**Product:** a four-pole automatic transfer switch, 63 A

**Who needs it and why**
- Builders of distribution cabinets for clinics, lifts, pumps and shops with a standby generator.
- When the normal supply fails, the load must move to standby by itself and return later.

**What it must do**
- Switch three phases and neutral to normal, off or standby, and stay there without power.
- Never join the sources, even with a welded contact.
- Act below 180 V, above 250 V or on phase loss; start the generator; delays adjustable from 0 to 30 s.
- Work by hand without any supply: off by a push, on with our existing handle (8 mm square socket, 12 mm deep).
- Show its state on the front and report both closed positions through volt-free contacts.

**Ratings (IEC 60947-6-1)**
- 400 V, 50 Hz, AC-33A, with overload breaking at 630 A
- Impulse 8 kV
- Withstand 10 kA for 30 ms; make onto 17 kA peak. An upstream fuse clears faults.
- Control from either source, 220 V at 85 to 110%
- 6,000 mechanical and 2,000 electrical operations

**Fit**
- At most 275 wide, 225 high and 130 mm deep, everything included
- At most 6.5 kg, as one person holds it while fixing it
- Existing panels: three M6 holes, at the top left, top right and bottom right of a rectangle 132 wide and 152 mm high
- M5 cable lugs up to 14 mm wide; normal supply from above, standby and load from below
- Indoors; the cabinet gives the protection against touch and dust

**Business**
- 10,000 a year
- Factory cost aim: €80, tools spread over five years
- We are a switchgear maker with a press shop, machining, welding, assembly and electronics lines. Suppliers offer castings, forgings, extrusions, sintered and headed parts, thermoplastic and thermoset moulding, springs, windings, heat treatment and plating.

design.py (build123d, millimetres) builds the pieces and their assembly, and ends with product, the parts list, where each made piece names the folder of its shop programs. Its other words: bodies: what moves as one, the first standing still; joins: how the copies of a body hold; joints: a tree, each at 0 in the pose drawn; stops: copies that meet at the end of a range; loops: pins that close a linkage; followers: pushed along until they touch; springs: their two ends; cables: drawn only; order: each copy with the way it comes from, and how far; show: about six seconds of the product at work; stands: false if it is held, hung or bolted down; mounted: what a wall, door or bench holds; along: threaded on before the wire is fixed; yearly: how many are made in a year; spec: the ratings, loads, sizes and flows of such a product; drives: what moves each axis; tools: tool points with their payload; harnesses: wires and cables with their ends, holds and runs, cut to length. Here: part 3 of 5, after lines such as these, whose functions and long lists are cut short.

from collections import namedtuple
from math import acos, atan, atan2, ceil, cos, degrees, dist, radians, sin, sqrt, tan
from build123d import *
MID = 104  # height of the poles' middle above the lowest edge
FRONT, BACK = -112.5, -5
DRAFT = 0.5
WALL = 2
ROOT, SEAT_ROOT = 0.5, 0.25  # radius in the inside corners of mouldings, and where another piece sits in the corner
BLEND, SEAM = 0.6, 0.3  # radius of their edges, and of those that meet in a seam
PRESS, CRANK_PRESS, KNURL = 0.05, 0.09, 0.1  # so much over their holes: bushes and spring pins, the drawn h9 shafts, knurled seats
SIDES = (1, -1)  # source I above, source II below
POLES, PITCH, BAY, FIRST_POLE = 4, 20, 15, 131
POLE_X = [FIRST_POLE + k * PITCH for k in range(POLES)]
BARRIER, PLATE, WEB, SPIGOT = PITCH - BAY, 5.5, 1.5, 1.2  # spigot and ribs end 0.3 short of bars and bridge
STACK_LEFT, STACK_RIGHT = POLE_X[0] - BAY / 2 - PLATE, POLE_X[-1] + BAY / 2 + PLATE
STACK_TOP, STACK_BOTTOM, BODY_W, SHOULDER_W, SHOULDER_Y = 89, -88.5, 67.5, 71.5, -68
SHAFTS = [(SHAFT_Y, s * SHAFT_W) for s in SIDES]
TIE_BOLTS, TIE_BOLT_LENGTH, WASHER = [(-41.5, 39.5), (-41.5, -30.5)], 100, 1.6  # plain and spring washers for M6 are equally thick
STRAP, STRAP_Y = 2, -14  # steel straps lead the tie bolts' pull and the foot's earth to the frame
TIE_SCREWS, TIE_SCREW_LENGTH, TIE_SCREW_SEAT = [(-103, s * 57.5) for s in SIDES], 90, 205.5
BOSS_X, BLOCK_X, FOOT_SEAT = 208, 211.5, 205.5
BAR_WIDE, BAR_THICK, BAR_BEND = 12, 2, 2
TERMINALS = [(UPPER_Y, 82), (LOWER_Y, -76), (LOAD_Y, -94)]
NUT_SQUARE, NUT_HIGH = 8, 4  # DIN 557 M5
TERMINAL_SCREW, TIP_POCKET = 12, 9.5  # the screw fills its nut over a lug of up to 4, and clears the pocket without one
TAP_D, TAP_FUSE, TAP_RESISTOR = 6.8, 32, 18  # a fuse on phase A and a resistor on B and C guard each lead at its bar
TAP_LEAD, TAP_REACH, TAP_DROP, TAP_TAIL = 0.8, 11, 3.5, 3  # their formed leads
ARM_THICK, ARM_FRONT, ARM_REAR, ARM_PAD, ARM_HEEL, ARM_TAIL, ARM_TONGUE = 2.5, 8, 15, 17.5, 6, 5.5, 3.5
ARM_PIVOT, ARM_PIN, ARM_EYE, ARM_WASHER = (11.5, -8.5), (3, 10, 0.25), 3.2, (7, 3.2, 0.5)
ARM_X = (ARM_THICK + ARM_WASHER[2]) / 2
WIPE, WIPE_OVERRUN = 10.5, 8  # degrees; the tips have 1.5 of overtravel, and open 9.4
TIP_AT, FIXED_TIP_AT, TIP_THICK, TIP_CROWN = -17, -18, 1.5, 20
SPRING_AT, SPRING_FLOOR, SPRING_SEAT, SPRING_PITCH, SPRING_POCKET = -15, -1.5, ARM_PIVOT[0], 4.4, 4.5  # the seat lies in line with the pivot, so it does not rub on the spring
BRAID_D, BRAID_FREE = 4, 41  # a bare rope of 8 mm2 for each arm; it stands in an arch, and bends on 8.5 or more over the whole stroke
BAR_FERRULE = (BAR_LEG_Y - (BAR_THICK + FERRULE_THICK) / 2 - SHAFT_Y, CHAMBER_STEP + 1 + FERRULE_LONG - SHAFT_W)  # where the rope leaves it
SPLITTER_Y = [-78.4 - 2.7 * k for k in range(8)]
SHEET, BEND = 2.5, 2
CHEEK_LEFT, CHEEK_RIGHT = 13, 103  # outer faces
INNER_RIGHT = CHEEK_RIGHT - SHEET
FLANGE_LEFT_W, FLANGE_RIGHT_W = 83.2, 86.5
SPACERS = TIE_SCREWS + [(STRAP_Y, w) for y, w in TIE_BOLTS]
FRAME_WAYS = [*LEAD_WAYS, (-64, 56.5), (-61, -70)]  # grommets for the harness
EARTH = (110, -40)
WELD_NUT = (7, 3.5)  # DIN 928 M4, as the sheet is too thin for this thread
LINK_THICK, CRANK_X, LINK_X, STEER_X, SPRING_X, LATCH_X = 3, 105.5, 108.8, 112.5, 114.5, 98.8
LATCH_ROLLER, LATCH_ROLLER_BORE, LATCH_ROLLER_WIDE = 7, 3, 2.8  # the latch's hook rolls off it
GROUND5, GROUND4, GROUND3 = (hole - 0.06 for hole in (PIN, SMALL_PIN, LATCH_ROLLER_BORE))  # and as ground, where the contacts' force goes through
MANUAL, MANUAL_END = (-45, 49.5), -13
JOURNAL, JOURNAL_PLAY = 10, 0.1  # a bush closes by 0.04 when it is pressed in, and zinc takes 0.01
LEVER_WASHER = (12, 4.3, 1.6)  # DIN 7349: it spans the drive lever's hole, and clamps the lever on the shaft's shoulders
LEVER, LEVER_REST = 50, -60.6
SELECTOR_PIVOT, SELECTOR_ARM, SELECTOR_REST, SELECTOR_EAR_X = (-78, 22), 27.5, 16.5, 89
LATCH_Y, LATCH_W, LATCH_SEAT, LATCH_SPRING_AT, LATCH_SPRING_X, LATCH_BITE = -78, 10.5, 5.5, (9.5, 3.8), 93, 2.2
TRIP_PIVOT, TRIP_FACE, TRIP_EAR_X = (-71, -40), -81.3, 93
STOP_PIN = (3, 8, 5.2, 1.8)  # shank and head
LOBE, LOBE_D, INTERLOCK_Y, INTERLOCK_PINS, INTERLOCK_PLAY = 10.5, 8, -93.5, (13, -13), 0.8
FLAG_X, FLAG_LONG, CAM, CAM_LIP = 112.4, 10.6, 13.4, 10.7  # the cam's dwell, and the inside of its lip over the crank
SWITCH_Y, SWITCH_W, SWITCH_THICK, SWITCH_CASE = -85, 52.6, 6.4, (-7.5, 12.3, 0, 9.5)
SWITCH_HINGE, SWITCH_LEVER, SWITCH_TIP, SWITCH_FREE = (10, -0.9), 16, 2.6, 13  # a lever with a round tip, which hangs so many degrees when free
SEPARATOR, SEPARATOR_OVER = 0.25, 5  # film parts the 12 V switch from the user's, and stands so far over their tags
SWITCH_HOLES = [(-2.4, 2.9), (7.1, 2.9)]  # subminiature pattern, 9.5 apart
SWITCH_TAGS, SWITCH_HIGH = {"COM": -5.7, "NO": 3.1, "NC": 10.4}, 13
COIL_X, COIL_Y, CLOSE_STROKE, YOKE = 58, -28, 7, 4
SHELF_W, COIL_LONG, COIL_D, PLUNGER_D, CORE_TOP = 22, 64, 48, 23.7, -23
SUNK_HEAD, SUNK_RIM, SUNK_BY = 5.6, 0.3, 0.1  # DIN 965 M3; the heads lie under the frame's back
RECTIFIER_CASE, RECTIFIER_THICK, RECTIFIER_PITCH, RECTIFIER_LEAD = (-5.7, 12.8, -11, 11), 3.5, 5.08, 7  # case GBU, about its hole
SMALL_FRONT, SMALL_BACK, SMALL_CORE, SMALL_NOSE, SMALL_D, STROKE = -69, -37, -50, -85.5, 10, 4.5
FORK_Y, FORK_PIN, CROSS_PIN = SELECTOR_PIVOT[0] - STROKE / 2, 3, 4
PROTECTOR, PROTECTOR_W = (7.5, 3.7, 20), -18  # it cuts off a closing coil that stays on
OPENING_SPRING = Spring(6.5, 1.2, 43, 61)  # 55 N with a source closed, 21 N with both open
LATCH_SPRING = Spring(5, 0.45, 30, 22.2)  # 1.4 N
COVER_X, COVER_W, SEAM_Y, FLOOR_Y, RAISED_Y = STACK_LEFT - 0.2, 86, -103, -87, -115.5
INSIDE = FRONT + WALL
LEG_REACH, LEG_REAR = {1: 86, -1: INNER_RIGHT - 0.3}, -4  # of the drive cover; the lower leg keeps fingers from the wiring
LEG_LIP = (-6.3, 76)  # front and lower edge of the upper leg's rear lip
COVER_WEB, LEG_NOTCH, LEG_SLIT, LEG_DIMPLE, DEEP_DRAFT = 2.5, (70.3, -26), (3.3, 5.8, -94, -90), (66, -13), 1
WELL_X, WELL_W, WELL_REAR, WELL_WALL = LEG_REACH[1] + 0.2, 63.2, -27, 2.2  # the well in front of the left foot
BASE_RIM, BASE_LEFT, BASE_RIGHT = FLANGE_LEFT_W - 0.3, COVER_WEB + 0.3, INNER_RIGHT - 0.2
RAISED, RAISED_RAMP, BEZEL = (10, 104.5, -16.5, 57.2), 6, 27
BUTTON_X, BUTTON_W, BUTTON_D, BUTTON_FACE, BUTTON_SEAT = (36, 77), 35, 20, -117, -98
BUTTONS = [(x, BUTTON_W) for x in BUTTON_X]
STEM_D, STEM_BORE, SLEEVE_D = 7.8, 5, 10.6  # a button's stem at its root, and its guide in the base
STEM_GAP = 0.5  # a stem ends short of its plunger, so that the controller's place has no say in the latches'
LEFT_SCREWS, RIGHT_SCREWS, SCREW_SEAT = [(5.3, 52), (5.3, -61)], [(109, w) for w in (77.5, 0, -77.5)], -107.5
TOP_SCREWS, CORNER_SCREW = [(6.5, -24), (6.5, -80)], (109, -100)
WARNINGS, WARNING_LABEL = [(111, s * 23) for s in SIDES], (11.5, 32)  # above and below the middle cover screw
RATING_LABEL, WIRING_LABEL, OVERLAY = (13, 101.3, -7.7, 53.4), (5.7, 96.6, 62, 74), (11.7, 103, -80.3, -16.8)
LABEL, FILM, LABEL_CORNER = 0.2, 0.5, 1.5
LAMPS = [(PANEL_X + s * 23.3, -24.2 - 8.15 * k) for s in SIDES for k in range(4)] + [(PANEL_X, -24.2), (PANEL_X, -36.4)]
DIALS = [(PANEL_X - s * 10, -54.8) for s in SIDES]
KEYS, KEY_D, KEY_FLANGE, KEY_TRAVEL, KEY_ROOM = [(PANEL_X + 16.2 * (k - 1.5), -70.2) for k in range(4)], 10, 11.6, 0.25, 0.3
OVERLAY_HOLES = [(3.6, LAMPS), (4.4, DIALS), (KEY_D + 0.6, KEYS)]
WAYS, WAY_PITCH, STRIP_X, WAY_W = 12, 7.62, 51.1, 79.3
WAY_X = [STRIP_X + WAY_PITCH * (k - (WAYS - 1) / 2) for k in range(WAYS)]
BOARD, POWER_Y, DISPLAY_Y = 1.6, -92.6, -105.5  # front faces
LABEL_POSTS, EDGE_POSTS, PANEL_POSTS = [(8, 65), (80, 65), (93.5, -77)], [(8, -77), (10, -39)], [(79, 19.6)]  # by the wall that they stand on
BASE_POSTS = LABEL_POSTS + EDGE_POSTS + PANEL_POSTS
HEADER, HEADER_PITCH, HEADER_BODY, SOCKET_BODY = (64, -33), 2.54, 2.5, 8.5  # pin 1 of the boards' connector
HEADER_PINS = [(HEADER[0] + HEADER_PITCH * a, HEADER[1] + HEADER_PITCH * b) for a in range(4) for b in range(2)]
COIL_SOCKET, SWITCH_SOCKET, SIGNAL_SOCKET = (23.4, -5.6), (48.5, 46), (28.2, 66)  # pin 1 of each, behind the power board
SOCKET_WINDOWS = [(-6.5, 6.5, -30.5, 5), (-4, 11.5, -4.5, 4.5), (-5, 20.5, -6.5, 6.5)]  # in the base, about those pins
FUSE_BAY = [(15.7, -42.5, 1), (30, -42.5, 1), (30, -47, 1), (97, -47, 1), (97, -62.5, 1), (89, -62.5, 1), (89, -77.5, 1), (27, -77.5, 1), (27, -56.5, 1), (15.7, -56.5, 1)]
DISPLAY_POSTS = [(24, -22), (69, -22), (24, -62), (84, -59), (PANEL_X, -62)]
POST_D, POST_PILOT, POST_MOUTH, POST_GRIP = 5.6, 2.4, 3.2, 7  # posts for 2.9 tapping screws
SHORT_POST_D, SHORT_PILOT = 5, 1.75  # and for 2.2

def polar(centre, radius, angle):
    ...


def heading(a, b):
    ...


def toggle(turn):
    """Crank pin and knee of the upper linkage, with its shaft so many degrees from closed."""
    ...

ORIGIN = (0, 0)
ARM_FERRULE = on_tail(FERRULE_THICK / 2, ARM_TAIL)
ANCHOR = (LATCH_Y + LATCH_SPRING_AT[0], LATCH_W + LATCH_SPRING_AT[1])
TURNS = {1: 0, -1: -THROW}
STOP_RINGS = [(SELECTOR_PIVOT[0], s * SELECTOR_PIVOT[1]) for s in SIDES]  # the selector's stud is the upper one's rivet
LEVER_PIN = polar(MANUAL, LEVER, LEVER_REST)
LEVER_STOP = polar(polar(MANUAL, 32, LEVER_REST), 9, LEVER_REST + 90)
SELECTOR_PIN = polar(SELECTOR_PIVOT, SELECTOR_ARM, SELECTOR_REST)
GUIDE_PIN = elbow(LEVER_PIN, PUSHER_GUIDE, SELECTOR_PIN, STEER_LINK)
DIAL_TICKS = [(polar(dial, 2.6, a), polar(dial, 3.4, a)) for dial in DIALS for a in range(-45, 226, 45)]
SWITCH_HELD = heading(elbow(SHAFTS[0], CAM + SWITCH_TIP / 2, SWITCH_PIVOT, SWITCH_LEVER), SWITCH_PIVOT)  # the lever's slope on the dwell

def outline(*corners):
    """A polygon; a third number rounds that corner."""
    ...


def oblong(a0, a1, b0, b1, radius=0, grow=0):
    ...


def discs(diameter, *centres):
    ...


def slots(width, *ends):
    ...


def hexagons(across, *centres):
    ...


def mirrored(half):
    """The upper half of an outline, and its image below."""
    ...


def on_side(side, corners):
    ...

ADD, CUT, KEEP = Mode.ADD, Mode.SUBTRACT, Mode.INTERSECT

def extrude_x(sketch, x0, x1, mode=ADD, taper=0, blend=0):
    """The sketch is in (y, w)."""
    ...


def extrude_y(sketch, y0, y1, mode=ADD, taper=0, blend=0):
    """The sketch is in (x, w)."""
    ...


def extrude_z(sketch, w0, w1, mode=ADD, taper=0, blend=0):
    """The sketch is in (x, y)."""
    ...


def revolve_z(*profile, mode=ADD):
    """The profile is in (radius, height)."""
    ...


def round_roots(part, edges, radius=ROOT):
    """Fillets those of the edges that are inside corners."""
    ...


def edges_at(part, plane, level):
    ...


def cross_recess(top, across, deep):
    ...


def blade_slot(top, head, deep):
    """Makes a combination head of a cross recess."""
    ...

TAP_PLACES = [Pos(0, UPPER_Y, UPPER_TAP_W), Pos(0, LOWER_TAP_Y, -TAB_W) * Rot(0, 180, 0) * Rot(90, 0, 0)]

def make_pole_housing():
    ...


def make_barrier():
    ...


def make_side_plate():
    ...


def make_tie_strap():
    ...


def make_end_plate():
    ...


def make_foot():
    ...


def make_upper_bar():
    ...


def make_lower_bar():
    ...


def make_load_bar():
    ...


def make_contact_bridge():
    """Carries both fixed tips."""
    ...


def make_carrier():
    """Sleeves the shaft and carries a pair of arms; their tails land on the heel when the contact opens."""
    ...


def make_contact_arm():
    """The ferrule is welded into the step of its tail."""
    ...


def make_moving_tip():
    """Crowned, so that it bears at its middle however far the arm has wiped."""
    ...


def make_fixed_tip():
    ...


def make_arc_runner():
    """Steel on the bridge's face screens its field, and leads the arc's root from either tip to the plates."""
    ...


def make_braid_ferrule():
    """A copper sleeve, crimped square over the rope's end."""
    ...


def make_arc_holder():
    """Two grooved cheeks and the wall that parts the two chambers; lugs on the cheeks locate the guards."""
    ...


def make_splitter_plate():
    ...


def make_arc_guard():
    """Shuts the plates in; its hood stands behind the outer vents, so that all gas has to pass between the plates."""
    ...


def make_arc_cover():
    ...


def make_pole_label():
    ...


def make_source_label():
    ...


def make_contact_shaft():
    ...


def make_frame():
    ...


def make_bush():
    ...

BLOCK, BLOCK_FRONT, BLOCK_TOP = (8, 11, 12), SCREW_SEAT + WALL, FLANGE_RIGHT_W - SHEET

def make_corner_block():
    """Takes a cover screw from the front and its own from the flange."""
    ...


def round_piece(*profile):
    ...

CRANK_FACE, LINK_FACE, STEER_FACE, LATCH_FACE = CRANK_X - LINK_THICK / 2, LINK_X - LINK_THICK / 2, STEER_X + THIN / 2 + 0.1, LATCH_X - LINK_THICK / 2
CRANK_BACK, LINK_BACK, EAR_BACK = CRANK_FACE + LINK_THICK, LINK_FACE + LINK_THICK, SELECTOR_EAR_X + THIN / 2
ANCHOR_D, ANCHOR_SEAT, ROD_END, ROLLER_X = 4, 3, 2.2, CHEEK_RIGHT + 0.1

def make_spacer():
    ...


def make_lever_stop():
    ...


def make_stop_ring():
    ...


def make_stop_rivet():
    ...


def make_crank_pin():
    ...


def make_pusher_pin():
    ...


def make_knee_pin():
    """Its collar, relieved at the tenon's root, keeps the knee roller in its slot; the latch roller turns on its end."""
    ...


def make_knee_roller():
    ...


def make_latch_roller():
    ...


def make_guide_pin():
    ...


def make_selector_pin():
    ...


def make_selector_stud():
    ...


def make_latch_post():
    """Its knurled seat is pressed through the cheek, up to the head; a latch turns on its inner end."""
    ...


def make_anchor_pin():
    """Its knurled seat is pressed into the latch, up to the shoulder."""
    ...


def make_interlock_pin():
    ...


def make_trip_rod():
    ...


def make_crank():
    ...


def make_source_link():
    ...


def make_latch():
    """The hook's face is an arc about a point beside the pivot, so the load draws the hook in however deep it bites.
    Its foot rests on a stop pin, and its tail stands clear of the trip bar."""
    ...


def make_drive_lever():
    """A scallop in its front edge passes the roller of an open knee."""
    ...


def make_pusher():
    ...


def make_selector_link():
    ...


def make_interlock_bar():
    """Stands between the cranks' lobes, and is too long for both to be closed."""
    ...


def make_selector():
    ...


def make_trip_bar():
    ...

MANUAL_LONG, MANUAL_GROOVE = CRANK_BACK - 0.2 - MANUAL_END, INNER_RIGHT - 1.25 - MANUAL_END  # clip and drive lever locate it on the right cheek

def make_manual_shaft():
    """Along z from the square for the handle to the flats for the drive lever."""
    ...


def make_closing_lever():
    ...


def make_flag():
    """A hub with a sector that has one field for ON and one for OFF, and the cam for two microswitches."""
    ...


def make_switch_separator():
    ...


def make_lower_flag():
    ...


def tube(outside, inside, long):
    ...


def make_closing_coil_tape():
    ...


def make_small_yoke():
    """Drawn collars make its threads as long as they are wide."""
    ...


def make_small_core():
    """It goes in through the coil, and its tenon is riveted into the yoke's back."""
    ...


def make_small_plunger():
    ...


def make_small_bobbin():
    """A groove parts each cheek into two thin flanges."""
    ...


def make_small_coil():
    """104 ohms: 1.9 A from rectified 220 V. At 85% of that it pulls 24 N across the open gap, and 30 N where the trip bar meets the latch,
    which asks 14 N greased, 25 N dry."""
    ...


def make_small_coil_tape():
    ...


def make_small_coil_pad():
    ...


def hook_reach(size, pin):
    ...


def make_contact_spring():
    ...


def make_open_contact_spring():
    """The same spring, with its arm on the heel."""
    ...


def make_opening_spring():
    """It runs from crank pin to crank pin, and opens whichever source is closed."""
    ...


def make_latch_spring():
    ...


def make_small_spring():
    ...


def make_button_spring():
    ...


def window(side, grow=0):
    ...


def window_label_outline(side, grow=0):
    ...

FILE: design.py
def bosses(diameter, places, root, end):
    """Drafted round bosses along y, each with a radius at its root."""
    radius, high, way = diameter / 2, abs(end - root), BEHIND if end > root else AHEAD
    flare = radius + ROOT + 0.05
    boss = round_piece((0, -FILM), (flare + 0.2, -FILM), (flare, 0), (radius, 0, ROOT), (radius - high * tan(radians(DRAFT)), high), (0, high))
    add([Plane((x, root, w), z_dir=way) * boss for x, w in places])


def panel_hollow(floor):
    """The back of the raised panel follows its ramp."""
    left, right, foot, top = RAISED
    with BuildPart() as p:
        extrude_y(oblong(left + 1.8, right - 1.2, foot, top - 1.2, LABEL_CORNER), INSIDE, floor, taper=5, blend=BLEND)
        extrude_x(outline((INSIDE, foot + 0.3), (floor, foot + RAISED_RAMP - 1.2), (floor, top), (INSIDE, top)), left, right, KEEP)
    return p.part


def make_controller_cover():
    foot, behind, raised_inside, seat = RAISED[2], INSIDE + FILM, RAISED_Y + WALL + FILM, SCREW_SEAT + WALL
    with BuildPart() as p:
        extrude_y(oblong(0, COVER_X, -COVER_W, COVER_W), INSIDE, FRONT, blend=BLEND)
        extrude_y(outline((0, COVER_W), (0, -COVER_W), (BASE_RIGHT, -COVER_W), (BASE_RIGHT, WALL - COVER_W), (WALL, WALL - COVER_W, BLEND), (WALL, COVER_W - WALL, BLEND),
                          (4.3, COVER_W - WALL), (4.3, COVER_W)), INSIDE, SEAM_Y, taper=DRAFT)
        for x, w in LEFT_SCREWS:
            extrude_y(outline((1, w - 6), (x + 5.8, w - 6, 5.4), (x + 5.8, w + 6, 5.4), (1, w + 6)), INSIDE, seat, taper=DRAFT)
        round_roots(p, edges_at(p, Plane.XZ, -INSIDE))
        bosses(11.4, RIGHT_SCREWS, INSIDE, seat)
        for x0, x1, w0, w1 in (WIRING_LABEL, OVERLAY):  # the wall keeps its thickness behind the recesses
            extrude_y(oblong(x0, x1, w0, w1, LABEL_CORNER + LABEL, grow=LABEL), FRONT, FRONT + FILM, CUT)
            extrude_y(oblong(x0, min(x1, BASE_RIGHT), w0, w1, LABEL_CORNER, grow=-0.7), INSIDE, behind, taper=20)
        # raised panel, with the buttons' bezels
        extrude_y(oblong(*RAISED, 2), FRONT, RAISED_Y, taper=15, blend=BLEND)
        extrude_x(outline((FRONT - 0.3, foot), (RAISED_Y, foot + RAISED_RAMP), (RAISED_Y, foot)), 0, STACK_LEFT, CUT)
        add(panel_hollow(raised_inside), mode=CUT)
        extrude_y(oblong(*RATING_LABEL[:2], foot + RAISED_RAMP - 0.6, RATING_LABEL[2] - 0.6, ROOT), raised_inside, RAISED_Y + WALL, CUT, 20)  # coring behind the label's rim
        extrude_y(oblong(*RATING_LABEL, LABEL_CORNER + LABEL, grow=LABEL), RAISED_Y, RAISED_Y + FILM, CUT)
        extrude_y(discs(BEZEL, *BUTTONS), RAISED_Y + FILM, BUTTON_FACE + 0.4, taper=42, blend=2 * BLEND)
        # seats of the five screws
        for x, w in LEFT_SCREWS:
            extrude_y(outline((-1, w - 4.6), (x + 4.4, w - 4.6, 4), (x + 4.4, w + 4.6, 4), (-1, w + 4.6)), FRONT, SCREW_SEAT, CUT, 1, SEAT_ROOT)
        extrude_y(discs(8.8, *RIGHT_SCREWS), FRONT, SCREW_SEAT, CUT, 1, SEAT_ROOT)
        extrude_y(discs(8.8 + 2 * SEAM, *RIGHT_SCREWS), FRONT, FRONT + 2 * SEAM, CUT, 45)
        extrude_y(discs(4.5, *LEFT_SCREWS, *RIGHT_SCREWS), SCREW_SEAT, SEAM_Y, CUT)
        # openings, with room behind them for flanges and trimmers
        for side in SIDES:
            extrude_y(window_label_outline(side, LABEL), FRONT, FRONT + LABEL, CUT)
            extrude_y(window(side, ROOT), FRONT, INSIDE, CUT)
        extrude_y(discs(BUTTON_D + 0.6, *BUTTONS), BUTTON_FACE, INSIDE, CUT, DRAFT)
        extrude_y(discs(BUTTON_D + 3.4, *BUTTONS), raised_inside, RAISED_Y + WALL, CUT, 20)
        extrude_y(discs(KEY_FLANGE + 1.2, *KEYS, *DIALS), behind, INSIDE - KEY_ROOM, CUT, 20)
        for holes in (discs(5.8, *[(x, WAY_W) for x in WAY_X]), discs(3.4, *LAMPS), discs(4.4, *DIALS), discs(KEY_D + 0.4, *KEYS)):
            extrude_y(holes, FRONT, behind, CUT)
        # posts for the boards; their bores reach into the wall, and step down in the long ones
        bosses(SHORT_POST_D, DISPLAY_POSTS, behind, DISPLAY_Y)
        extrude_y(discs(SHORT_PILOT, *DISPLAY_POSTS), DISPLAY_Y, behind - 0.4 * WALL, CUT, DRAFT, ROOT)
        for posts, root in ((LABEL_POSTS, behind), (EDGE_POSTS, INSIDE), (PANEL_POSTS, raised_inside)):
            bosses(POST_D, posts, root, POWER_Y)
            extrude_y(discs(POST_PILOT, *posts), behind + POST_GRIP, root - 0.3 * WALL, CUT, DRAFT, ROOT)
        extrude_y(discs(POST_MOUTH, *BASE_POSTS), POWER_Y, behind + POST_GRIP, CUT, DRAFT)
    return p.part


def make_controller_base():
    floor, left, edge, well_x, well_w = FLOOR_Y - WALL, BASE_LEFT, INNER_RIGHT - 1, WELL_X + WELL_WALL, WELL_W + WELL_WALL
    side_wall, top_wall = edge - WEB, COVER_W - WEB
    with BuildPart() as p:
        extrude_y(outline((left, -BASE_RIM), (edge, -BASE_RIM), (edge, WELL_W - 1), (BASE_RIGHT, WELL_W - 1), (BASE_RIGHT, COVER_W), (WELL_X, COVER_W), (WELL_X, BASE_RIM), (left, BASE_RIM)), floor, FLOOR_Y)
        extrude_y(oblong(side_wall, edge, -BASE_RIM, COVER_W), floor, INSIDE + FILM, taper=DRAFT)
        extrude_y(oblong(WELL_X, BASE_RIGHT, top_wall, COVER_W), floor, SEAM_Y + 0.2, taper=DRAFT)
        extrude_y(outline((WELL_X, COVER_W), (well_x, COVER_W), (well_x, well_w, 2 * ROOT), (BASE_RIGHT, well_w), (BASE_RIGHT, WELL_W), (WELL_X, WELL_W, 3)), FLOOR_Y, WELL_REAR, taper=DRAFT)
        for x, w in LEFT_SCREWS:
            extrude_y(outline((left, w - 4.3), (x + 4.3, w - 4.3, 4), (x + 4.3, w + 4.3, 4), (left, w + 4.3)), floor, SCREW_SEAT + WALL, taper=DRAFT)
        round_roots(p, edges_at(p, Plane.XZ, -floor))
        round_roots(p, edges_at(p, Plane.XZ, -FLOOR_Y).filter_by_position(Axis.X, WELL_X + 1, edge).filter_by_position(Axis.Z, WELL_W + 1, COVER_W))
        bosses(SLEEVE_D, BUTTONS, floor, BUTTON_SEAT)
        bosses(SLEEVE_D, BUTTONS[1:], FLOOR_Y, SMALL_NOSE)  # the selection plunger rests on this ring
        bosses(6.5, BASE_POSTS, floor, POWER_Y + BOARD)
        for x, w in LEFT_SCREWS:
            extrude_y(slots(4.8, ((x, w), (0, w))), SCREW_SEAT + WALL, FLOOR_Y, CUT, DRAFT)
        extrude_y(discs(STEM_D + 0.1, *BUTTONS), BUTTON_SEAT, FLOOR_Y, CUT, DRAFT)
        extrude_y(discs(STEM_D - 0.2, *BUTTONS), FLOOR_Y, SMALL_NOSE, CUT)
        extrude_y(discs(POST_MOUTH, *BASE_POSTS), FLOOR_Y, POWER_Y, CUT)
        extrude_y(outline(*FUSE_BAY), FLOOR_Y, floor, CUT)
        for (x, w), (x0, x1, w0, w1) in zip((COIL_SOCKET, SWITCH_SOCKET, SIGNAL_SOCKET), SOCKET_WINDOWS):
            extrude_y(oblong(x + x0, x + x1, w + w0, w + w1, 2 * ROOT), FLOOR_Y, floor, CUT)
    return p.part


def cover_leg(side):
    """Its inside is drafted; the upper leg stays level outside, and the longer lower one spreads."""
    reach = LEG_REACH[side]
    spread = reach * tan(radians(DRAFT)) * (side < 0)
    return on_side(side, [(COVER_WEB, FLANGE_LEFT_W, BLEND), (reach, FLANGE_LEFT_W + reach * tan(radians(DEEP_DRAFT))), (reach, COVER_W + spread), (0, COVER_W, 0.8)])

def make_drive_cover():
    """A channel that is drawn off the mould sideways."""
    across, high = WELD_NUT
    with BuildPart() as p:
        extrude_y(outline(*cover_leg(1), *reversed(cover_leg(-1))), SEAM_Y + 0.1, LEG_REAR)
        extrude_x(oblong(LEG_LIP[0], LEG_REAR, LEG_LIP[1], COVER_W - ROOT), COVER_WEB, LEG_NOTCH[0], taper=DRAFT)
        for opening in (oblong(LEG_NOTCH[0], COVER_X, LEG_NOTCH[1], 0, ROOT), oblong(*LEG_SLIT, ROOT)):
            extrude_z(opening, FLANGE_LEFT_W, COVER_W, CUT)
        extrude_z(discs(3.5, LEG_DIMPLE), COVER_W - 0.2, COVER_W, CUT)
        extrude_z(discs(4.5, *TOP_SCREWS), -COVER_W - 1, COVER_W, CUT)
        extrude_z(slots(8.6, *[(screw, (-5, screw[1])) for screw in TOP_SCREWS]), -COVER_W, -COVER_W - 1, CUT)  # level seats
        extrude_x(discs(JOURNAL + 2, MANUAL), 0, COVER_WEB, CUT)
        for x, w in LEFT_SCREWS:  # the frame's tabs locate it, and their nuts have room
            extrude_x(oblong(FLOOR_Y, FLOOR_Y + SHEET, w - 5, w + 5, ROOT, grow=0.3), 0, COVER_WEB, CUT)
            extrude_x(oblong(FLOOR_Y + 1, FLOOR_Y + SHEET + high, w - across / 2, w + across / 2, 2 * ROOT, grow=0.7), COVER_WEB, x - across / 2 - 0.4, CUT, DRAFT, ROOT)
    return p.part


def make_button():
    radius, long, flange = BUTTON_D / 2, SMALL_NOSE - STEM_GAP - BUTTON_FACE, RAISED_Y + WALL - BUTTON_FACE
    stem, bore, taper = STEM_D / 2, STEM_BORE / 2, long * tan(radians(DRAFT))
    return round_piece((0, 0.3), (radius - 2, 0), (radius - 0.05, 0, 0.7), (radius, flange), (radius + 1.3, flange), (radius + 1.3, flange + 1.3), (radius - 1.5, flange + 1.3), (radius - 1.6, WALL, ROOT),
                       (stem, WALL, 0.4), (stem - taper, long), (bore + taper, long), (bore, WALL, ROOT), (0, WALL))


def make_key():
    """It sits on the switch's stem; its flange keeps it behind the cover."""
    radius = KEY_D / 2
    with BuildPart() as p:
        revolve_z((0, 5.5), (1.7, 5.5), (1.7, 4), (KEY_FLANGE / 2, 4), (KEY_FLANGE / 2, 5), (radius, 5), (radius - 0.05, 7.4, 0.3), (radius - 0.7, 7.4), (radius - 1, 7.1), (0, 7.1))
    return p.part


def make_rating_label():
    y = RAISED_Y + FILM
    with BuildPart() as p:
        extrude_y(oblong(*RATING_LABEL, LABEL_CORNER), y, y - LABEL)
        extrude_y(discs(27.4, *BUTTONS), y, y - LABEL, CUT)
    return p.part


def make_wiring_label():
    with BuildPart() as p:
        extrude_y(oblong(*WIRING_LABEL, LABEL_CORNER), FRONT + FILM, FRONT + FILM - LABEL)
    return p.part


def make_window_label():
    with BuildPart() as p:
        extrude_y(window_label_outline(1), -LABEL / 2, LABEL / 2)
        extrude_y(window(1), -LABEL, LABEL, CUT)
    return p.part


def make_warning_label():
    wide, high = WARNING_LABEL
    with BuildPart() as p:
        extrude_z(oblong(-wide / 2, wide / 2, -high / 2, high / 2, LABEL_CORNER), 0, LABEL)
    return p.part


def make_keypad_overlay():
    with BuildPart() as p:
        extrude_y(oblong(*OVERLAY, LABEL_CORNER), FRONT + FILM, FRONT)
        for diameter, centres in OVERLAY_HOLES:
            extrude_y(discs(diameter, *centres), FRONT + FILM, FRONT, CUT)
        extrude_y(slots(0.3, *DIAL_TICKS), FRONT, FRONT + 0.3, CUT)
    return p.part


def make_power_board():
    """Supplies, sensing, microcontroller, relays and signal terminals; its parts face the front, the coils' fuse, the sources' relays and the harnesses' sockets the rear."""
    with BuildPart() as p:
        extrude_z(oblong(3.5, 97.3, -BASE_RIM, BASE_RIM, 1), 0, BOARD)
        extrude_z(slots(10.5, *[((x, w), (0, w)) for x, w in LEFT_SCREWS]), 0, BOARD, CUT)
        extrude_z(discs(11.5, *BUTTONS), 0, BOARD, CUT)
        extrude_z(discs(3.2, *BASE_POSTS), 0, BOARD, CUT)
        extrude_z(discs(1.4, *[(x, WAY_W) for x in WAY_X]), 0, BOARD, CUT)
        extrude_z(discs(1, *HEADER_PINS), 0, BOARD, CUT)
    return p.part


KEY_LEGS = [(a * 3.25, b * 2.25) for a in SIDES for b in SIDES]
DIAL_LEGS = [(-2.54, 0), (0, 2.54), (2.54, 0)]
LAMP_LEGS = [(-1.27, 0), (1.27, 0)]


def make_display_board():
    """Lamps with their shift registers, keys and delay trimmers."""
    with BuildPart() as p:
        extrude_z(oblong(19.5, 88.5, -77, -17.5, 1), 0, BOARD)
        extrude_z(discs(3.2, *DISPLAY_POSTS), 0, BOARD, CUT)
        extrude_z(discs(1, *HEADER_PINS), 0, BOARD, CUT)
        for places, legs in ((LAMPS, LAMP_LEGS), (KEYS, KEY_LEGS), (DIALS, DIAL_LEGS)):
            extrude_z(discs(0.9, *[(x + a, w + b) for x, w in places for a, b in legs]), 0, BOARD, CUT)
    return p.part


# Bought parts


def shank(diameter, long):
    lead = 0.12 * diameter
    return [(0, -long), (diameter / 2 - lead, -long), (diameter / 2, lead - long), (diameter / 2, 0)]


def pan_screw(diameter, long):
    """ISO 7045, and the 2.2 and 2.9 tapping screws."""
    head, high = {2: (4, 1.6), 2.2: (4.2, 1.8), 2.9: (5.5, 2.4), 3: (5.6, 2.4), 4: (8, 3.1), 6: (12, 4.6)}[diameter]
    with BuildPart() as p:
        revolve_z(*shank(diameter, long), (head / 2, 0), (head / 2, 0.7 * high, 0.4 * high), (0.25 * head, high, high), (0, high))
        cross_recess(high, 0.55 * head, 0.7 * high)
    return p.part


def truss_screw(long):
    """M4 with a low domed head."""
    head, high = 8.2, 2.2
    with BuildPart() as p:
        revolve_z(*shank(4, long), (head / 2, 0), (head / 2, 0.3 * high, 0.5), (0.23 * head, high, 5), (0, high))
        cross_recess(high, 0.55 * head, 0.9 * high)
        blade_slot(high, head, 0.5 * high)
    return p.part


def make_magnet_screw():
    """Countersunk M3 x 8; z = 0 lies on its head."""
    with BuildPart() as p:
        revolve_z(*shank(3, 8)[:-1], (1.5, 1.5 - SUNK_HEAD / 2 - SUNK_RIM), (SUNK_HEAD / 2, -SUNK_RIM), (SUNK_HEAD / 2, 0), (0, 0))
        cross_recess(0, 2.9, 1.6)
    return p.part


def sems_screw(diameter, long):
    """A small pan head with captive plain and spring washers; z = 0 lies under the washers."""
    washer, thick, head, high = {3: (6, 0.5, 5.5, 2), 4: (8, 0.8, 7, 2.6), 5: (10, 1, 8.5, 3.3)}[diameter]
    top = 2 * thick + high
    with BuildPart() as p:
        revolve_z(*shank(diameter, long - 2 * thick), (washer / 2, 0), (washer / 2, thick), (head / 2 - 0.3, thick), (head / 2 - 0.3, 2 * thick), (head / 2, 2 * thick),
                  (head / 2, top - 0.3 * high, 0.4 * high), (0.25 * head, top, high), (0, top))
        cross_recess(top, 0.65 * head, 0.8 * high)
        blade_slot(top, head, 0.45 * high)
    return p.part


def chamfered_hexagon(across, high):
    extrude_z(hexagons(across), 0, high)
    corner = across / sqrt(3) + 0.02
    revolve_z((0, 0), (across / 2 - 0.1, 0), (corner, 0.6), (corner, high - 0.6), (across / 2 - 0.1, high), (0, high), mode=KEEP)


def make_tie_bolt():
    with BuildPart() as p:
        chamfered_hexagon(10, 4)
        revolve_z(*shank(6, TIE_BOLT_LENGTH), (0, 0))
    return p.part


def make_tie_nut():
    """A self-clinching nut."""
    return round_piece((3, -0.9), (4.35, -0.9), (4.35, 0), (5.5, 0), (5.5, 4), (3, 4))


def make_spring_washer():
    with BuildPart() as p:
        add(tube(9.9, 6.1, WASHER))
        extrude_z(oblong(0, 6, -0.3, 0.3), 0, WASHER, CUT)
    return p.part


def square_nut(diameter, across, high):
    with BuildPart() as p:
        extrude_z(oblong(0, 0, 0, 0, grow=across / 2), 0, high)
        extrude_z(discs(diameter), 0, high, CUT)
    return p.part


def e_clip(groove, outside, thick):
    """DIN 6799, open toward +x."""
    with BuildPart() as p:
        add(tube(outside, groove, thick))
        extrude_z(outline(*mirrored([(0, 0.42 * groove), (0.3 * groove, 0.42 * groove), (outside / 2, 0.6 * groove)])), 0, thick, CUT)
    return p.part


def make_grommet():
    with BuildPart() as p:
        revolve_z((3.5, 0.9), (6, 0.9), (6, 0), (4.75, 0), (4.75, -SHEET), (5.6, -SHEET), (5.2, -SHEET - 0.8), (3.5, -SHEET - 0.8))
    return p.part


def make_microswitch():
    half = SWITCH_THICK / 2
    with BuildPart() as p:
        extrude_x(oblong(*SWITCH_CASE, 0.5), -half, half)
        for side in SIDES:
            extrude_x(slots(2.6, (SWITCH_HINGE, (SWITCH_HINGE[0], 1))), side * 2, side * half)
        extrude_x(discs(2.3, *SWITCH_HOLES), -half, half, CUT)
        extrude_x(discs(1.1, SWITCH_HINGE), -half, half, CUT)
        for y in SWITCH_TAGS.values():
            extrude_z(oblong(-1, 1, y - 0.25, y + 0.25), SWITCH_CASE[3], SWITCH_HIGH)
    return p.part


def make_switch_lever():
    """About its hinge; the button under it is left out."""
    with BuildPart() as p:
        extrude_x(discs(1), -SWITCH_THICK / 2 + 0.2, SWITCH_THICK / 2 - 0.2)
        extrude_x(oblong(-SWITCH_LEVER, 0, -0.3, 0), -1.9, 1.9)
        extrude_x(discs(SWITCH_TIP, (-SWITCH_LEVER, 0)) & oblong(-2 * SWITCH_LEVER, 0, -SWITCH_TIP, 0), -1.9, 1.9)
    return p.part


def make_rectifier():
    """Its four leads point along x, in the order minus, AC, AC, plus."""
    edge, middle = RECTIFIER_CASE[1], RECTIFIER_THICK / 2
    with BuildPart() as p:
        extrude_z(oblong(*RECTIFIER_CASE, 1), 0, RECTIFIER_THICK)
        extrude_z(discs(3.8), 0, RECTIFIER_THICK, CUT)
        for y in (RECTIFIER_PITCH * (k - 1.5) for k in range(4)):
            extrude_z(oblong(edge, edge + RECTIFIER_LEAD, y - 0.55, y + 0.55), middle, middle + 0.5)
    return p.part


def tap_part(long):
    """A sleeved fuse or resistor with axial leads, about the hole in its bar, which the lead's doubled end fills."""
    with BuildPart() as p:
        with BuildLine(Plane.YZ):
            FilletPolyline((-BAR_THICK / 2, 0), (TAP_REACH, 0), (TAP_REACH, -TAP_DROP - long - TAP_TAIL), radius=2 * TAP_LEAD)
        with BuildSketch(Plane.XZ.offset(BAR_THICK / 2)):
            Circle(TAP_LEAD / 2)
        sweep()
        extrude_y(oblong(-TAP_LEAD, TAP_LEAD, -0.45, 0.45, TAP_LEAD / 2), -BAR_THICK / 2, BAR_THICK)
        extrude_z(discs(TAP_D, (0, TAP_REACH)), -TAP_DROP, -TAP_DROP - long)
    return p.part


def make_coil_protector():
    """About the coil's axis; its back is drawn with the bed of glue on the coil."""
    wide, thick, long = PROTECTOR
    with BuildPart() as p:
        extrude_z(oblong(-wide / 2, wide / 2, -COIL_D / 2 - thick, 0, 1), 0, long)
        extrude_z(discs(COIL_D), 0, long, CUT)
    return p.part


def make_stop_pin():
    """ISO 8746; z = 0 lies under its head."""
    diameter, long, head, high = STOP_PIN
    return round_piece(*shank(diameter + PRESS, long), (head / 2, 0), (0.35 * head, high, high), (0, high))


def make_terminal_strip():
    """A barrier strip, pitch 7.62, entered from above."""
    half, floor = WAYS * WAY_PITCH / 2, SEAM_Y - 0.2
    with BuildPart() as p:
        extrude_y(oblong(STRIP_X - half - 0.7, STRIP_X + half + 0.7, 73.5, BASE_RIM), POWER_Y, floor)
        extrude_y(oblong(STRIP_X - half - 0.7, STRIP_X + half + 0.7, 73.5, COVER_W - 0.3), floor, floor - 1)
        extrude_y(oblong(STRIP_X - half - 0.7, STRIP_X + half + 0.7, 73.5, 75), floor, INSIDE + 0.2)
        for k in range(WAYS + 1):
            x = STRIP_X - half + k * WAY_PITCH
            extrude_y(oblong(x - 0.7, x + 0.7, 73.5, COVER_W), floor, INSIDE + 0.2)
        extrude_y(discs(3, *[(x, WAY_W) for x in WAY_X]), floor - 1, floor + 5, CUT)
        extrude_y(discs(1.1, *[(x, WAY_W) for x in WAY_X]), POWER_Y, POWER_Y + BOARD + 1)
    return p.part


def make_strip_screw():
    with BuildPart() as p:
        revolve_z(*shank(3, 4.5), (2.7, 0), (2.7, 4, 0.8), (1.4, 4.8), (0, 4.8))
        extrude_z(oblong(-2.9, 2.9, -2.9, 2.9), 0, 2)
        cross_recess(4.8, 3.8, 1.6)
    return p.part


def header_body():
    (x0, w0), (x1, w1) = HEADER_PINS[0], HEADER_PINS[-1]
    return oblong(x0, x1, w0, w1, grow=HEADER_PITCH / 2)


def make_pin_header():
    seat = DISPLAY_Y + BOARD
    with BuildPart() as p:
        extrude_y(header_body(), seat, seat + HEADER_BODY)
        extrude_y(discs(0.8, *HEADER_PINS), DISPLAY_Y - 1.4, seat + HEADER_BODY + 6)
    return p.part


def make_header_socket():
    with BuildPart() as p:
        extrude_y(header_body(), POWER_Y, POWER_Y - SOCKET_BODY)
        extrude_y(discs(0.8, *HEADER_PINS), POWER_Y - SOCKET_BODY, POWER_Y - 1.5, CUT)
        extrude_y(discs(0.7, *HEADER_PINS), POWER_Y, POWER_Y + BOARD + 1.2)
    return p.part


def make_lamp():
    top = DISPLAY_Y - FRONT + 0.5
    with BuildPart() as p:
        revolve_z((0, top - 5.2), (1.9, top - 5.2), (1.9, top - 4.2), (1.5, top - 4.2), (1.5, top, 1.4), (0, top))
        extrude_z(discs(0.7, *LAMP_LEGS), top - 5.2, -BOARD - 1)
    return p.part


def make_key_switch():
    with BuildPart() as p:
        extrude_z(oblong(-3.1, 3.1, -3.1, 3.1), 0, 3.5)
        extrude_z(discs(3.6), 3.5, 2 - KEY_TRAVEL, CUT)
        extrude_z(discs(0.7, *KEY_LEGS), 1.5, -BOARD - 1)
    return p.part


def make_key_stem():
    with BuildPart() as p:
        extrude_z(discs(3.5), 2, 5.5)
    return p.part


def make_trimmer():
    with BuildPart() as p:
        extrude_z(oblong(-3.4, 3.4, -3.4, 3.4), 0, 4.6)
        extrude_z(discs(3.3), 4.6, 2, CUT)
        extrude_z(discs(0.7, *DIAL_LEGS), 0, -BOARD - 1)
    return p.part


def make_trimmer_rotor():
    with BuildPart() as p:
        extrude_z(discs(3.2), 2, 5.8)
        cross_recess(5.8, 2.6, 1)
    return p.part


def dowel(diameter, long):
    with BuildPart() as p:
        extrude_z(discs(diameter), 0, long)
        chamfer(p.edges().filter_by(GeomType.CIRCLE), diameter / 20)
    return p.part


def spring_pin(diameter, long, wall=None):
    """ISO 8752, or ISO 13337 with its thinner wall, as it sits in its hole."""
    with BuildPart() as p:
        add(dowel(diameter + PRESS, long))
        extrude_z(discs(diameter - 2 * (wall or diameter / 5)), 0, long, CUT)
        extrude_z(oblong(0, diameter, -0.1, 0.1), 0, long, CUT)
    return p.part


# Placing

LEFT, RIGHT, AHEAD, BEHIND, ABOVE, BELOW = (-1, 0, 0), (1, 0, 0), (0, -1, 0), (0, 1, 0), (0, 0, 1), (0, 0, -1)
CONTACTS = [(side, x) for side in SIDES for x in POLE_X]
TWINS = [(side, x, hand) for side, x in CONTACTS for hand in SIDES]
SWITCHES = [(side, CHEEK_RIGHT + SWITCH_THICK / 2 + k * (SWITCH_THICK + SEPARATOR)) for side in SIDES for k in range(2)]
SWITCH_SLOPES = {side: SWITCH_FREE if TURNS[side] else SWITCH_HELD for side in SIDES}


def point(x, place):
    return [x, place[0], place[1] + MID]


def at(x=0, place=ORIGIN, turn=0, side=1):
    """At (y, w), turned about x; side -1 turns it over to the lower half."""
    return Pos(x, 0, MID) * Rot(0, 90 - 90 * side, 0) * Pos(0, *place) * Rot(turn, 0, 0)


def aimed(x, place, way, across=None):
    """A round piece with its axis along this way."""
    return Plane(point(x, place), x_dir=across or (BEHIND if way[0] else RIGHT), z_dir=way).location


def on_face(spot, y, way=AHEAD):
    return aimed(spot[0], (y, spot[1]), way)


def low(side, place):
    return place[0], side * place[1]


def by_shaft(side, x):
    return at(x, SHAFTS[0], side=side)


def on_shaft(side, x):
    return at(x, SHAFTS[0], TURNS[side], side)


def arm_swing(side):
    return Pos(0, *ARM_PIVOT) * Rot(WIPE if TURNS[side] else 0, 0, 0) * Pos(0, -ARM_PIVOT[0], -ARM_PIVOT[1])


def on_arm(side, x):
    return on_shaft(side, x) * arm_swing(side)


def on_pivot(side, x, long):
    return on_shaft(side, x) * Pos(-long / 2, *ARM_PIVOT) * Rot(0, 90, 0)


def in_pocket(side, x, hand):
    return on_shaft(side, x + hand * SPRING_PITCH / 2) * Pos(0, SPRING_FLOOR, SPRING_AT) * Rot(-90, 0, 0)


def between(a, b):
    way = Vector(b) - Vector(a)
    return Plane(a, x_dir=way.cross(Vector(RIGHT)), z_dir=way).location


TAPS = [at(x) * place for place in TAP_PLACES for x in POLE_X]
LATCH_HOOKS = [point(LATCH_SPRING_X, low(s, polar(ANCHOR, hook_reach(LATCH_SPRING, ANCHOR_D), 90))) for s in SIDES]
CRANK_PINS = [low(s, toggle(TURNS[s])[0]) for s in SIDES]
OPENING_HOOKS = [point(SPRING_X, polar(a, hook_reach(OPENING_SPRING, GROUND5), heading(b, a))) for a, b in (CRANK_PINS, CRANK_PINS[::-1])]
KNEES = [low(s, toggle(TURNS[s])[1]) for s in SIDES]

if __name__ == "__main__":
    housing, barrier, carrier, arm = make_pole_housing(), make_barrier(), make_carrier(), make_contact_arm()
    upper_bar, lower_bar, load_bar, bridge, ferrule, arm_washer = make_upper_bar(), make_lower_bar(), make_load_bar(), make_contact_bridge(), make_braid_ferrule(), tube(*ARM_WASHER)
    moving_tip, fixed_tip, contact_spring, arm_pin = make_moving_tip(), make_fixed_tip(), make_contact_spring(), spring_pin(*ARM_PIN)
    holder, splitter, guard, arc_cover, pole_label = make_arc_holder(), make_splitter_plate(), make_arc_guard(), make_arc_cover(), make_pole_label()
    terminal_screw, terminal_nut, tie_bolt, tie_nut, tie_screw = sems_screw(5, TERMINAL_SCREW), square_nut(5, NUT_SQUARE, NUT_HIGH), make_tie_bolt(), make_tie_nut(), pan_screw(4, TIE_SCREW_LENGTH)
    washer, spring_washer, bush, block, spacer, grommet = tube(12, 6.4, WASHER), make_spring_washer(), make_bush(), make_corner_block(), make_spacer(), make_grommet()
    shaft, crank, link, latch = make_contact_shaft(), make_crank(), make_source_link(), make_latch()
    crank_pin, knee_pin, latch_post, anchor_pin, interlock_pin = make_crank_pin(), make_knee_pin(), make_latch_post(), make_anchor_pin(), make_interlock_pin()
    clip, small_clip, switch, switch_lever, switch_screw = e_clip(4, 9, 0.7), e_clip(3.2, 7, 0.6), make_microswitch(), make_switch_lever(), pan_screw(2, 16)
    yoke, core, plunger, small_bobbin, coil, small_spring = make_small_yoke(), make_small_core(), make_small_plunger(), make_small_bobbin(), make_small_coil(), make_small_spring()
    fork_pin, small_sems, screw_m4, sems, long_sems = spring_pin(FORK_PIN, SMALL_D), sems_screw(3, 8), pan_screw(4, 6), sems_screw(4, 8), sems_screw(4, 30)
    button, button_spring, key, key_switch, key_stem, lamp = make_button(), make_button_spring(), make_key(), make_key_switch(), make_key_stem(), make_lamp()
    trimmer, rotor, strip_screw, window_label, base_screw, board_screw = make_trimmer(), make_trimmer_rotor(), make_strip_screw(), make_window_label(), pan_screw(2.9, 22), pan_screw(2.2, 6.5)
    strap, open_spring, corner_screw, cover_screw, foot_face = make_tie_strap(), make_open_contact_spring(), truss_screw(6), truss_screw(10), FOOT_SEAT + SHEET
    roller, latch_roller, roller_clip, runner, separator = make_knee_roller(), make_latch_roller(), e_clip(2.3, 6, 0.6), make_arc_runner(), make_switch_separator()
    tape, small_tape, small_pad, stop_pin, stop_ring = make_closing_coil_tape(), make_small_coil_tape(), make_small_coil_pad(), make_stop_pin(), make_stop_ring()
    tap_fuse, tap_resistor = tap_part(TAP_FUSE), tap_part(TAP_RESISTOR)
    weld_nut, magnet_screw, sems_10, warning_label = square_nut(4, *WELD_NUT), make_magnet_screw(), sems_screw(4, 10), make_warning_label()
    assembly = Compound(children=[
        at() * make_frame(),  # Frame-1
        *[aimed(x, (y, s * (FLANGE_LEFT_W - SHEET)), (0, 0, -s)) * weld_nut for s in SIDES for x, y in TOP_SCREWS],  # Weld nut
        *[on_face(spot, FLOOR_Y + SHEET, BEHIND) * weld_nut for spot in LEFT_SCREWS],  # Weld nut
        on_face(RIGHT_SCREWS[1], BLOCK_FRONT + SHEET, BEHIND) * weld_nut,  # Weld nut-7
        aimed(EARTH[0], (EARTH[1], SHEET - FLANGE_RIGHT_W), ABOVE) * weld_nut,  # Weld nut-8
        *[aimed(CHEEK_RIGHT, place, RIGHT) * bush for place in (*SHAFTS, MANUAL)],  # Bush
        aimed(CHEEK_LEFT, MANUAL, LEFT) * bush,  # Bush-4
        *[aimed(CHEEK_RIGHT, place, RIGHT) * spacer for place in SPACERS],  # Spacer
        *[aimed(CHEEK_RIGHT, place, RIGHT) * grommet for place in FRAME_WAYS],  # Grommet
        *[at(RIGHT_SCREWS[0][0], side=s) * block for s in SIDES],  # Corner block
        *[aimed(CORNER_SCREW[0], (CORNER_SCREW[1], s * FLANGE_RIGHT_W), (0, 0, s)) * corner_screw for s in SIDES],  # Corner screw
        aimed(EARTH[0], (EARTH[1], -FLANGE_RIGHT_W), BELOW) * sems_10,  # Earth screw-1
        *[at(STACK_LEFT, (0, w)) * strap for y, w in TIE_BOLTS],  # Tie strap
        at(STACK_LEFT) * make_side_plate(),  # Side plate-1
        *[aimed(STACK_LEFT + STRAP, place, RIGHT) * screw_m4 for place in SPACERS[2:]],  # Plate screw
        *[at(x) * housing for x in POLE_X],  # Pole housing
        *[at(x + PITCH / 2) * barrier for x in POLE_X[:-1]],  # Barrier
        at() * make_end_plate(),  # End plate-1
        at() * make_foot(),  # Foot-1
        *[aimed(foot_face, place, RIGHT) * washer for place in TIE_BOLTS],  # Washer
        *[aimed(foot_face + WASHER, place, RIGHT, (0, -1, 1)) * spring_washer for place in TIE_BOLTS],  # Spring washer
        *[aimed(foot_face + 2 * WASHER, place, RIGHT) * tie_bolt for place in TIE_BOLTS],  # Tie bolt
        *[aimed(STACK_LEFT, place, LEFT) * tie_nut for place in TIE_BOLTS],  # Tie nut
        *[aimed(TIE_SCREW_SEAT, place, RIGHT) * tie_screw for place in TIE_SCREWS],  # Tie screw
        *[at(x) * upper_bar for x in POLE_X],  # Upper bar
        *[at(x) * lower_bar for x in POLE_X],  # Lower bar
        *[place * tap_fuse for place in TAPS[::POLES]],  # Tap fuse
        *[place * tap_resistor for place in TAPS[1:3] + TAPS[5:7]],  # Tap resistor
        *[at(x) * load_bar for x in POLE_X],  # Load bar
        *[at(x) * bridge for x in POLE_X],  # Contact bridge
        *[at(x) * runner for x in POLE_X],  # Arc runner
        *[aimed(x, (y - BAR_THICK / 2, w), AHEAD) * terminal_screw for x in POLE_X for y, w in TERMINALS],  # Terminal screw
        *[aimed(x, (y + BAR_THICK / 2, w), BEHIND) * terminal_nut for x in POLE_X for y, w in TERMINALS],  # Terminal nut
        *[on_shaft(s, x) * carrier for s, x in CONTACTS],  # Carrier
        *[on_arm(s, x + hand * ARM_X) * arm for s, x, hand in TWINS],  # Contact arm
        *[on_pivot(s, x, ARM_WASHER[2]) * arm_washer for s, x in CONTACTS],  # Arm washer
        *[on_pivot(s, x, ARM_PIN[1]) * arm_pin for s, x in CONTACTS],  # Arm pin
        *[in_pocket(s, x, hand) * contact_spring for s, x, hand in TWINS if not TURNS[s]],  # Contact spring
        *[in_pocket(s, x, hand) * open_spring for s, x, hand in TWINS if TURNS[s]],  # Open contact spring
        *[on_arm(s, x + hand * ARM_X) * Pos(0, ARM_PAD, TIP_AT) * moving_tip for s, x, hand in TWINS],  # Moving tip
        *[by_shaft(s, x) * Pos(0, ARM_PAD + TIP_THICK, FIXED_TIP_AT) * fixed_tip for s, x in CONTACTS],  # Fixed tip
        *[on_arm(s, x + hand * BRAID_D / 2) * Pos(0, *ARM_FERRULE) * Rot(-90 - WIPE, 0, 0) * ferrule for s, x, hand in TWINS],  # Arm ferrule
        *[by_shaft(s, x + hand * BRAID_D / 2) * Pos(0, *BAR_FERRULE) * Rot(-90, 0, 0) * ferrule for s, x, hand in TWINS],  # Bar ferrule
        *[at(x) * holder for x in POLE_X],  # Arc holder
        *[at(x, (y, 0), side=s) * splitter for s, x in CONTACTS for y in SPLITTER_Y],  # Splitter plate
        *[at(x, side=s) * guard for s, x in CONTACTS],  # Arc guard
        *[at(x) * arc_cover for x in POLE_X],  # Arc cover
        *[at(x) * pole_label for x in POLE_X],  # Pole label
        at(FIRST_POLE + BAY / 2, (0, STACK_TOP)) * Rot(0, -DRAFT, 0) * Pos(-BAY / 2, 0) * make_source_label(),  # Source label-1
        *[at(INNER_RIGHT, place, s * TURNS[s]) * Rot(0, 90, 0) * shaft for s, place in zip(SIDES, SHAFTS)],  # Contact shaft
        *[on_shaft(s, CRANK_X) * crank for s in SIDES],  # Crank
        *[aimed(CRANK_BACK, place, RIGHT) * crank_pin for place in CRANK_PINS],  # Crank pin
        on_shaft(1, FLAG_X) * make_flag(),  # Flag-1
        at(FLAG_X, SHAFTS[1], -TURNS[-1]) * make_lower_flag(),  # Lower flag-1
        *[at(LINK_X, a, heading(a, b)) * link for a, b in zip(CRANK_PINS, KNEES)],  # Source link
        *[aimed(LINK_FACE, place, LEFT) * knee_pin for place in KNEES],  # Knee pin
        *[aimed(ROLLER_X, place, RIGHT) * roller for place in KNEES],  # Knee roller
        *[aimed(LATCH_X + LATCH_ROLLER_WIDE / 2, place, LEFT) * latch_roller for place in KNEES],  # Latch roller
        *[aimed(LATCH_FACE - 0.025, place, LEFT, AHEAD) * roller_clip for place in KNEES],  # Roller clip
        *[aimed(CHEEK_RIGHT, (LATCH_Y, s * LATCH_W), LEFT) * latch_post for s in SIDES],  # Latch post
        *[at(LATCH_X, (LATCH_Y, LATCH_W), side=s) * latch for s in SIDES],  # Latch
        *[aimed(LATCH_FACE, low(s, ANCHOR), LEFT) * anchor_pin for s in SIDES],  # Anchor pin
        between(*LATCH_HOOKS) * make_latch_spring(),  # Latch spring-1
        between(*OPENING_HOOKS) * make_opening_spring(),  # Opening spring-1
        *[aimed(CHEEK_RIGHT, (INTERLOCK_Y, w), RIGHT) * tube(9, 4.3, 0.8) for w in INTERLOCK_PINS],  # Interlock washer
        at(CRANK_X) * make_interlock_bar(),  # Interlock bar-1
        *[aimed(CHEEK_RIGHT, (INTERLOCK_Y, w), RIGHT) * interlock_pin for w in INTERLOCK_PINS],  # Interlock pin
        aimed(MANUAL_END, MANUAL, RIGHT) * make_manual_shaft(),  # Manual shaft-1

        aimed(MANUAL_END + MANUAL_GROOVE + 0.025, MANUAL, RIGHT, BELOW) * e_clip(8, 16, 1),  # Shaft clip-1
        at(COIL_X, MANUAL) * make_closing_lever(),  # Closing lever-1
        aimed(COIL_X, (MANUAL[0], MANUAL[1] - 8), ABOVE) * spring_pin(CROSS_PIN, 16),  # Cross pin-1
        at(CRANK_X, MANUAL, LEVER_REST) * make_drive_lever(),  # Drive lever-1
        aimed(CRANK_BACK, MANUAL, RIGHT) * tube(*LEVER_WASHER),  # Lever washer-1
        aimed(CRANK_BACK + LEVER_WASHER[2], MANUAL, RIGHT) * sems_10,  # Lever screw-1
        aimed(CHEEK_RIGHT, LEVER_STOP, RIGHT) * make_lever_stop(),  # Lever stop-1
        aimed(CRANK_BACK, LEVER_PIN, RIGHT) * make_pusher_pin(),  # Pusher pin-1
        at(LINK_X, LEVER_PIN, heading(LEVER_PIN, GUIDE_PIN)) * make_pusher(),  # Pusher-1
        aimed(LINK_BACK, GUIDE_PIN, RIGHT) * make_guide_pin(),  # Guide pin-1
        at(STEER_X, SELECTOR_PIN, heading(SELECTOR_PIN, GUIDE_PIN)) * make_selector_link(),  # Selector link-1
        at() * make_selector(),  # Selector-1
        aimed(EAR_BACK, SELECTOR_PIN, RIGHT) * make_selector_pin(),  # Selector pin-1
        aimed(INNER_RIGHT, SELECTOR_PIVOT, LEFT) * make_selector_stud(),  # Selector stud-1
        aimed(INNER_RIGHT, STOP_RINGS[1], LEFT) * make_stop_rivet(),  # Stop rivet-1
        *[aimed(CHEEK_RIGHT, place, RIGHT) * stop_ring for place in STOP_RINGS],  # Stop ring
        at() * make_trip_bar(),  # Trip bar-1
        aimed(CHEEK_LEFT, TRIP_PIVOT, RIGHT) * make_trip_rod(),  # Trip rod-1
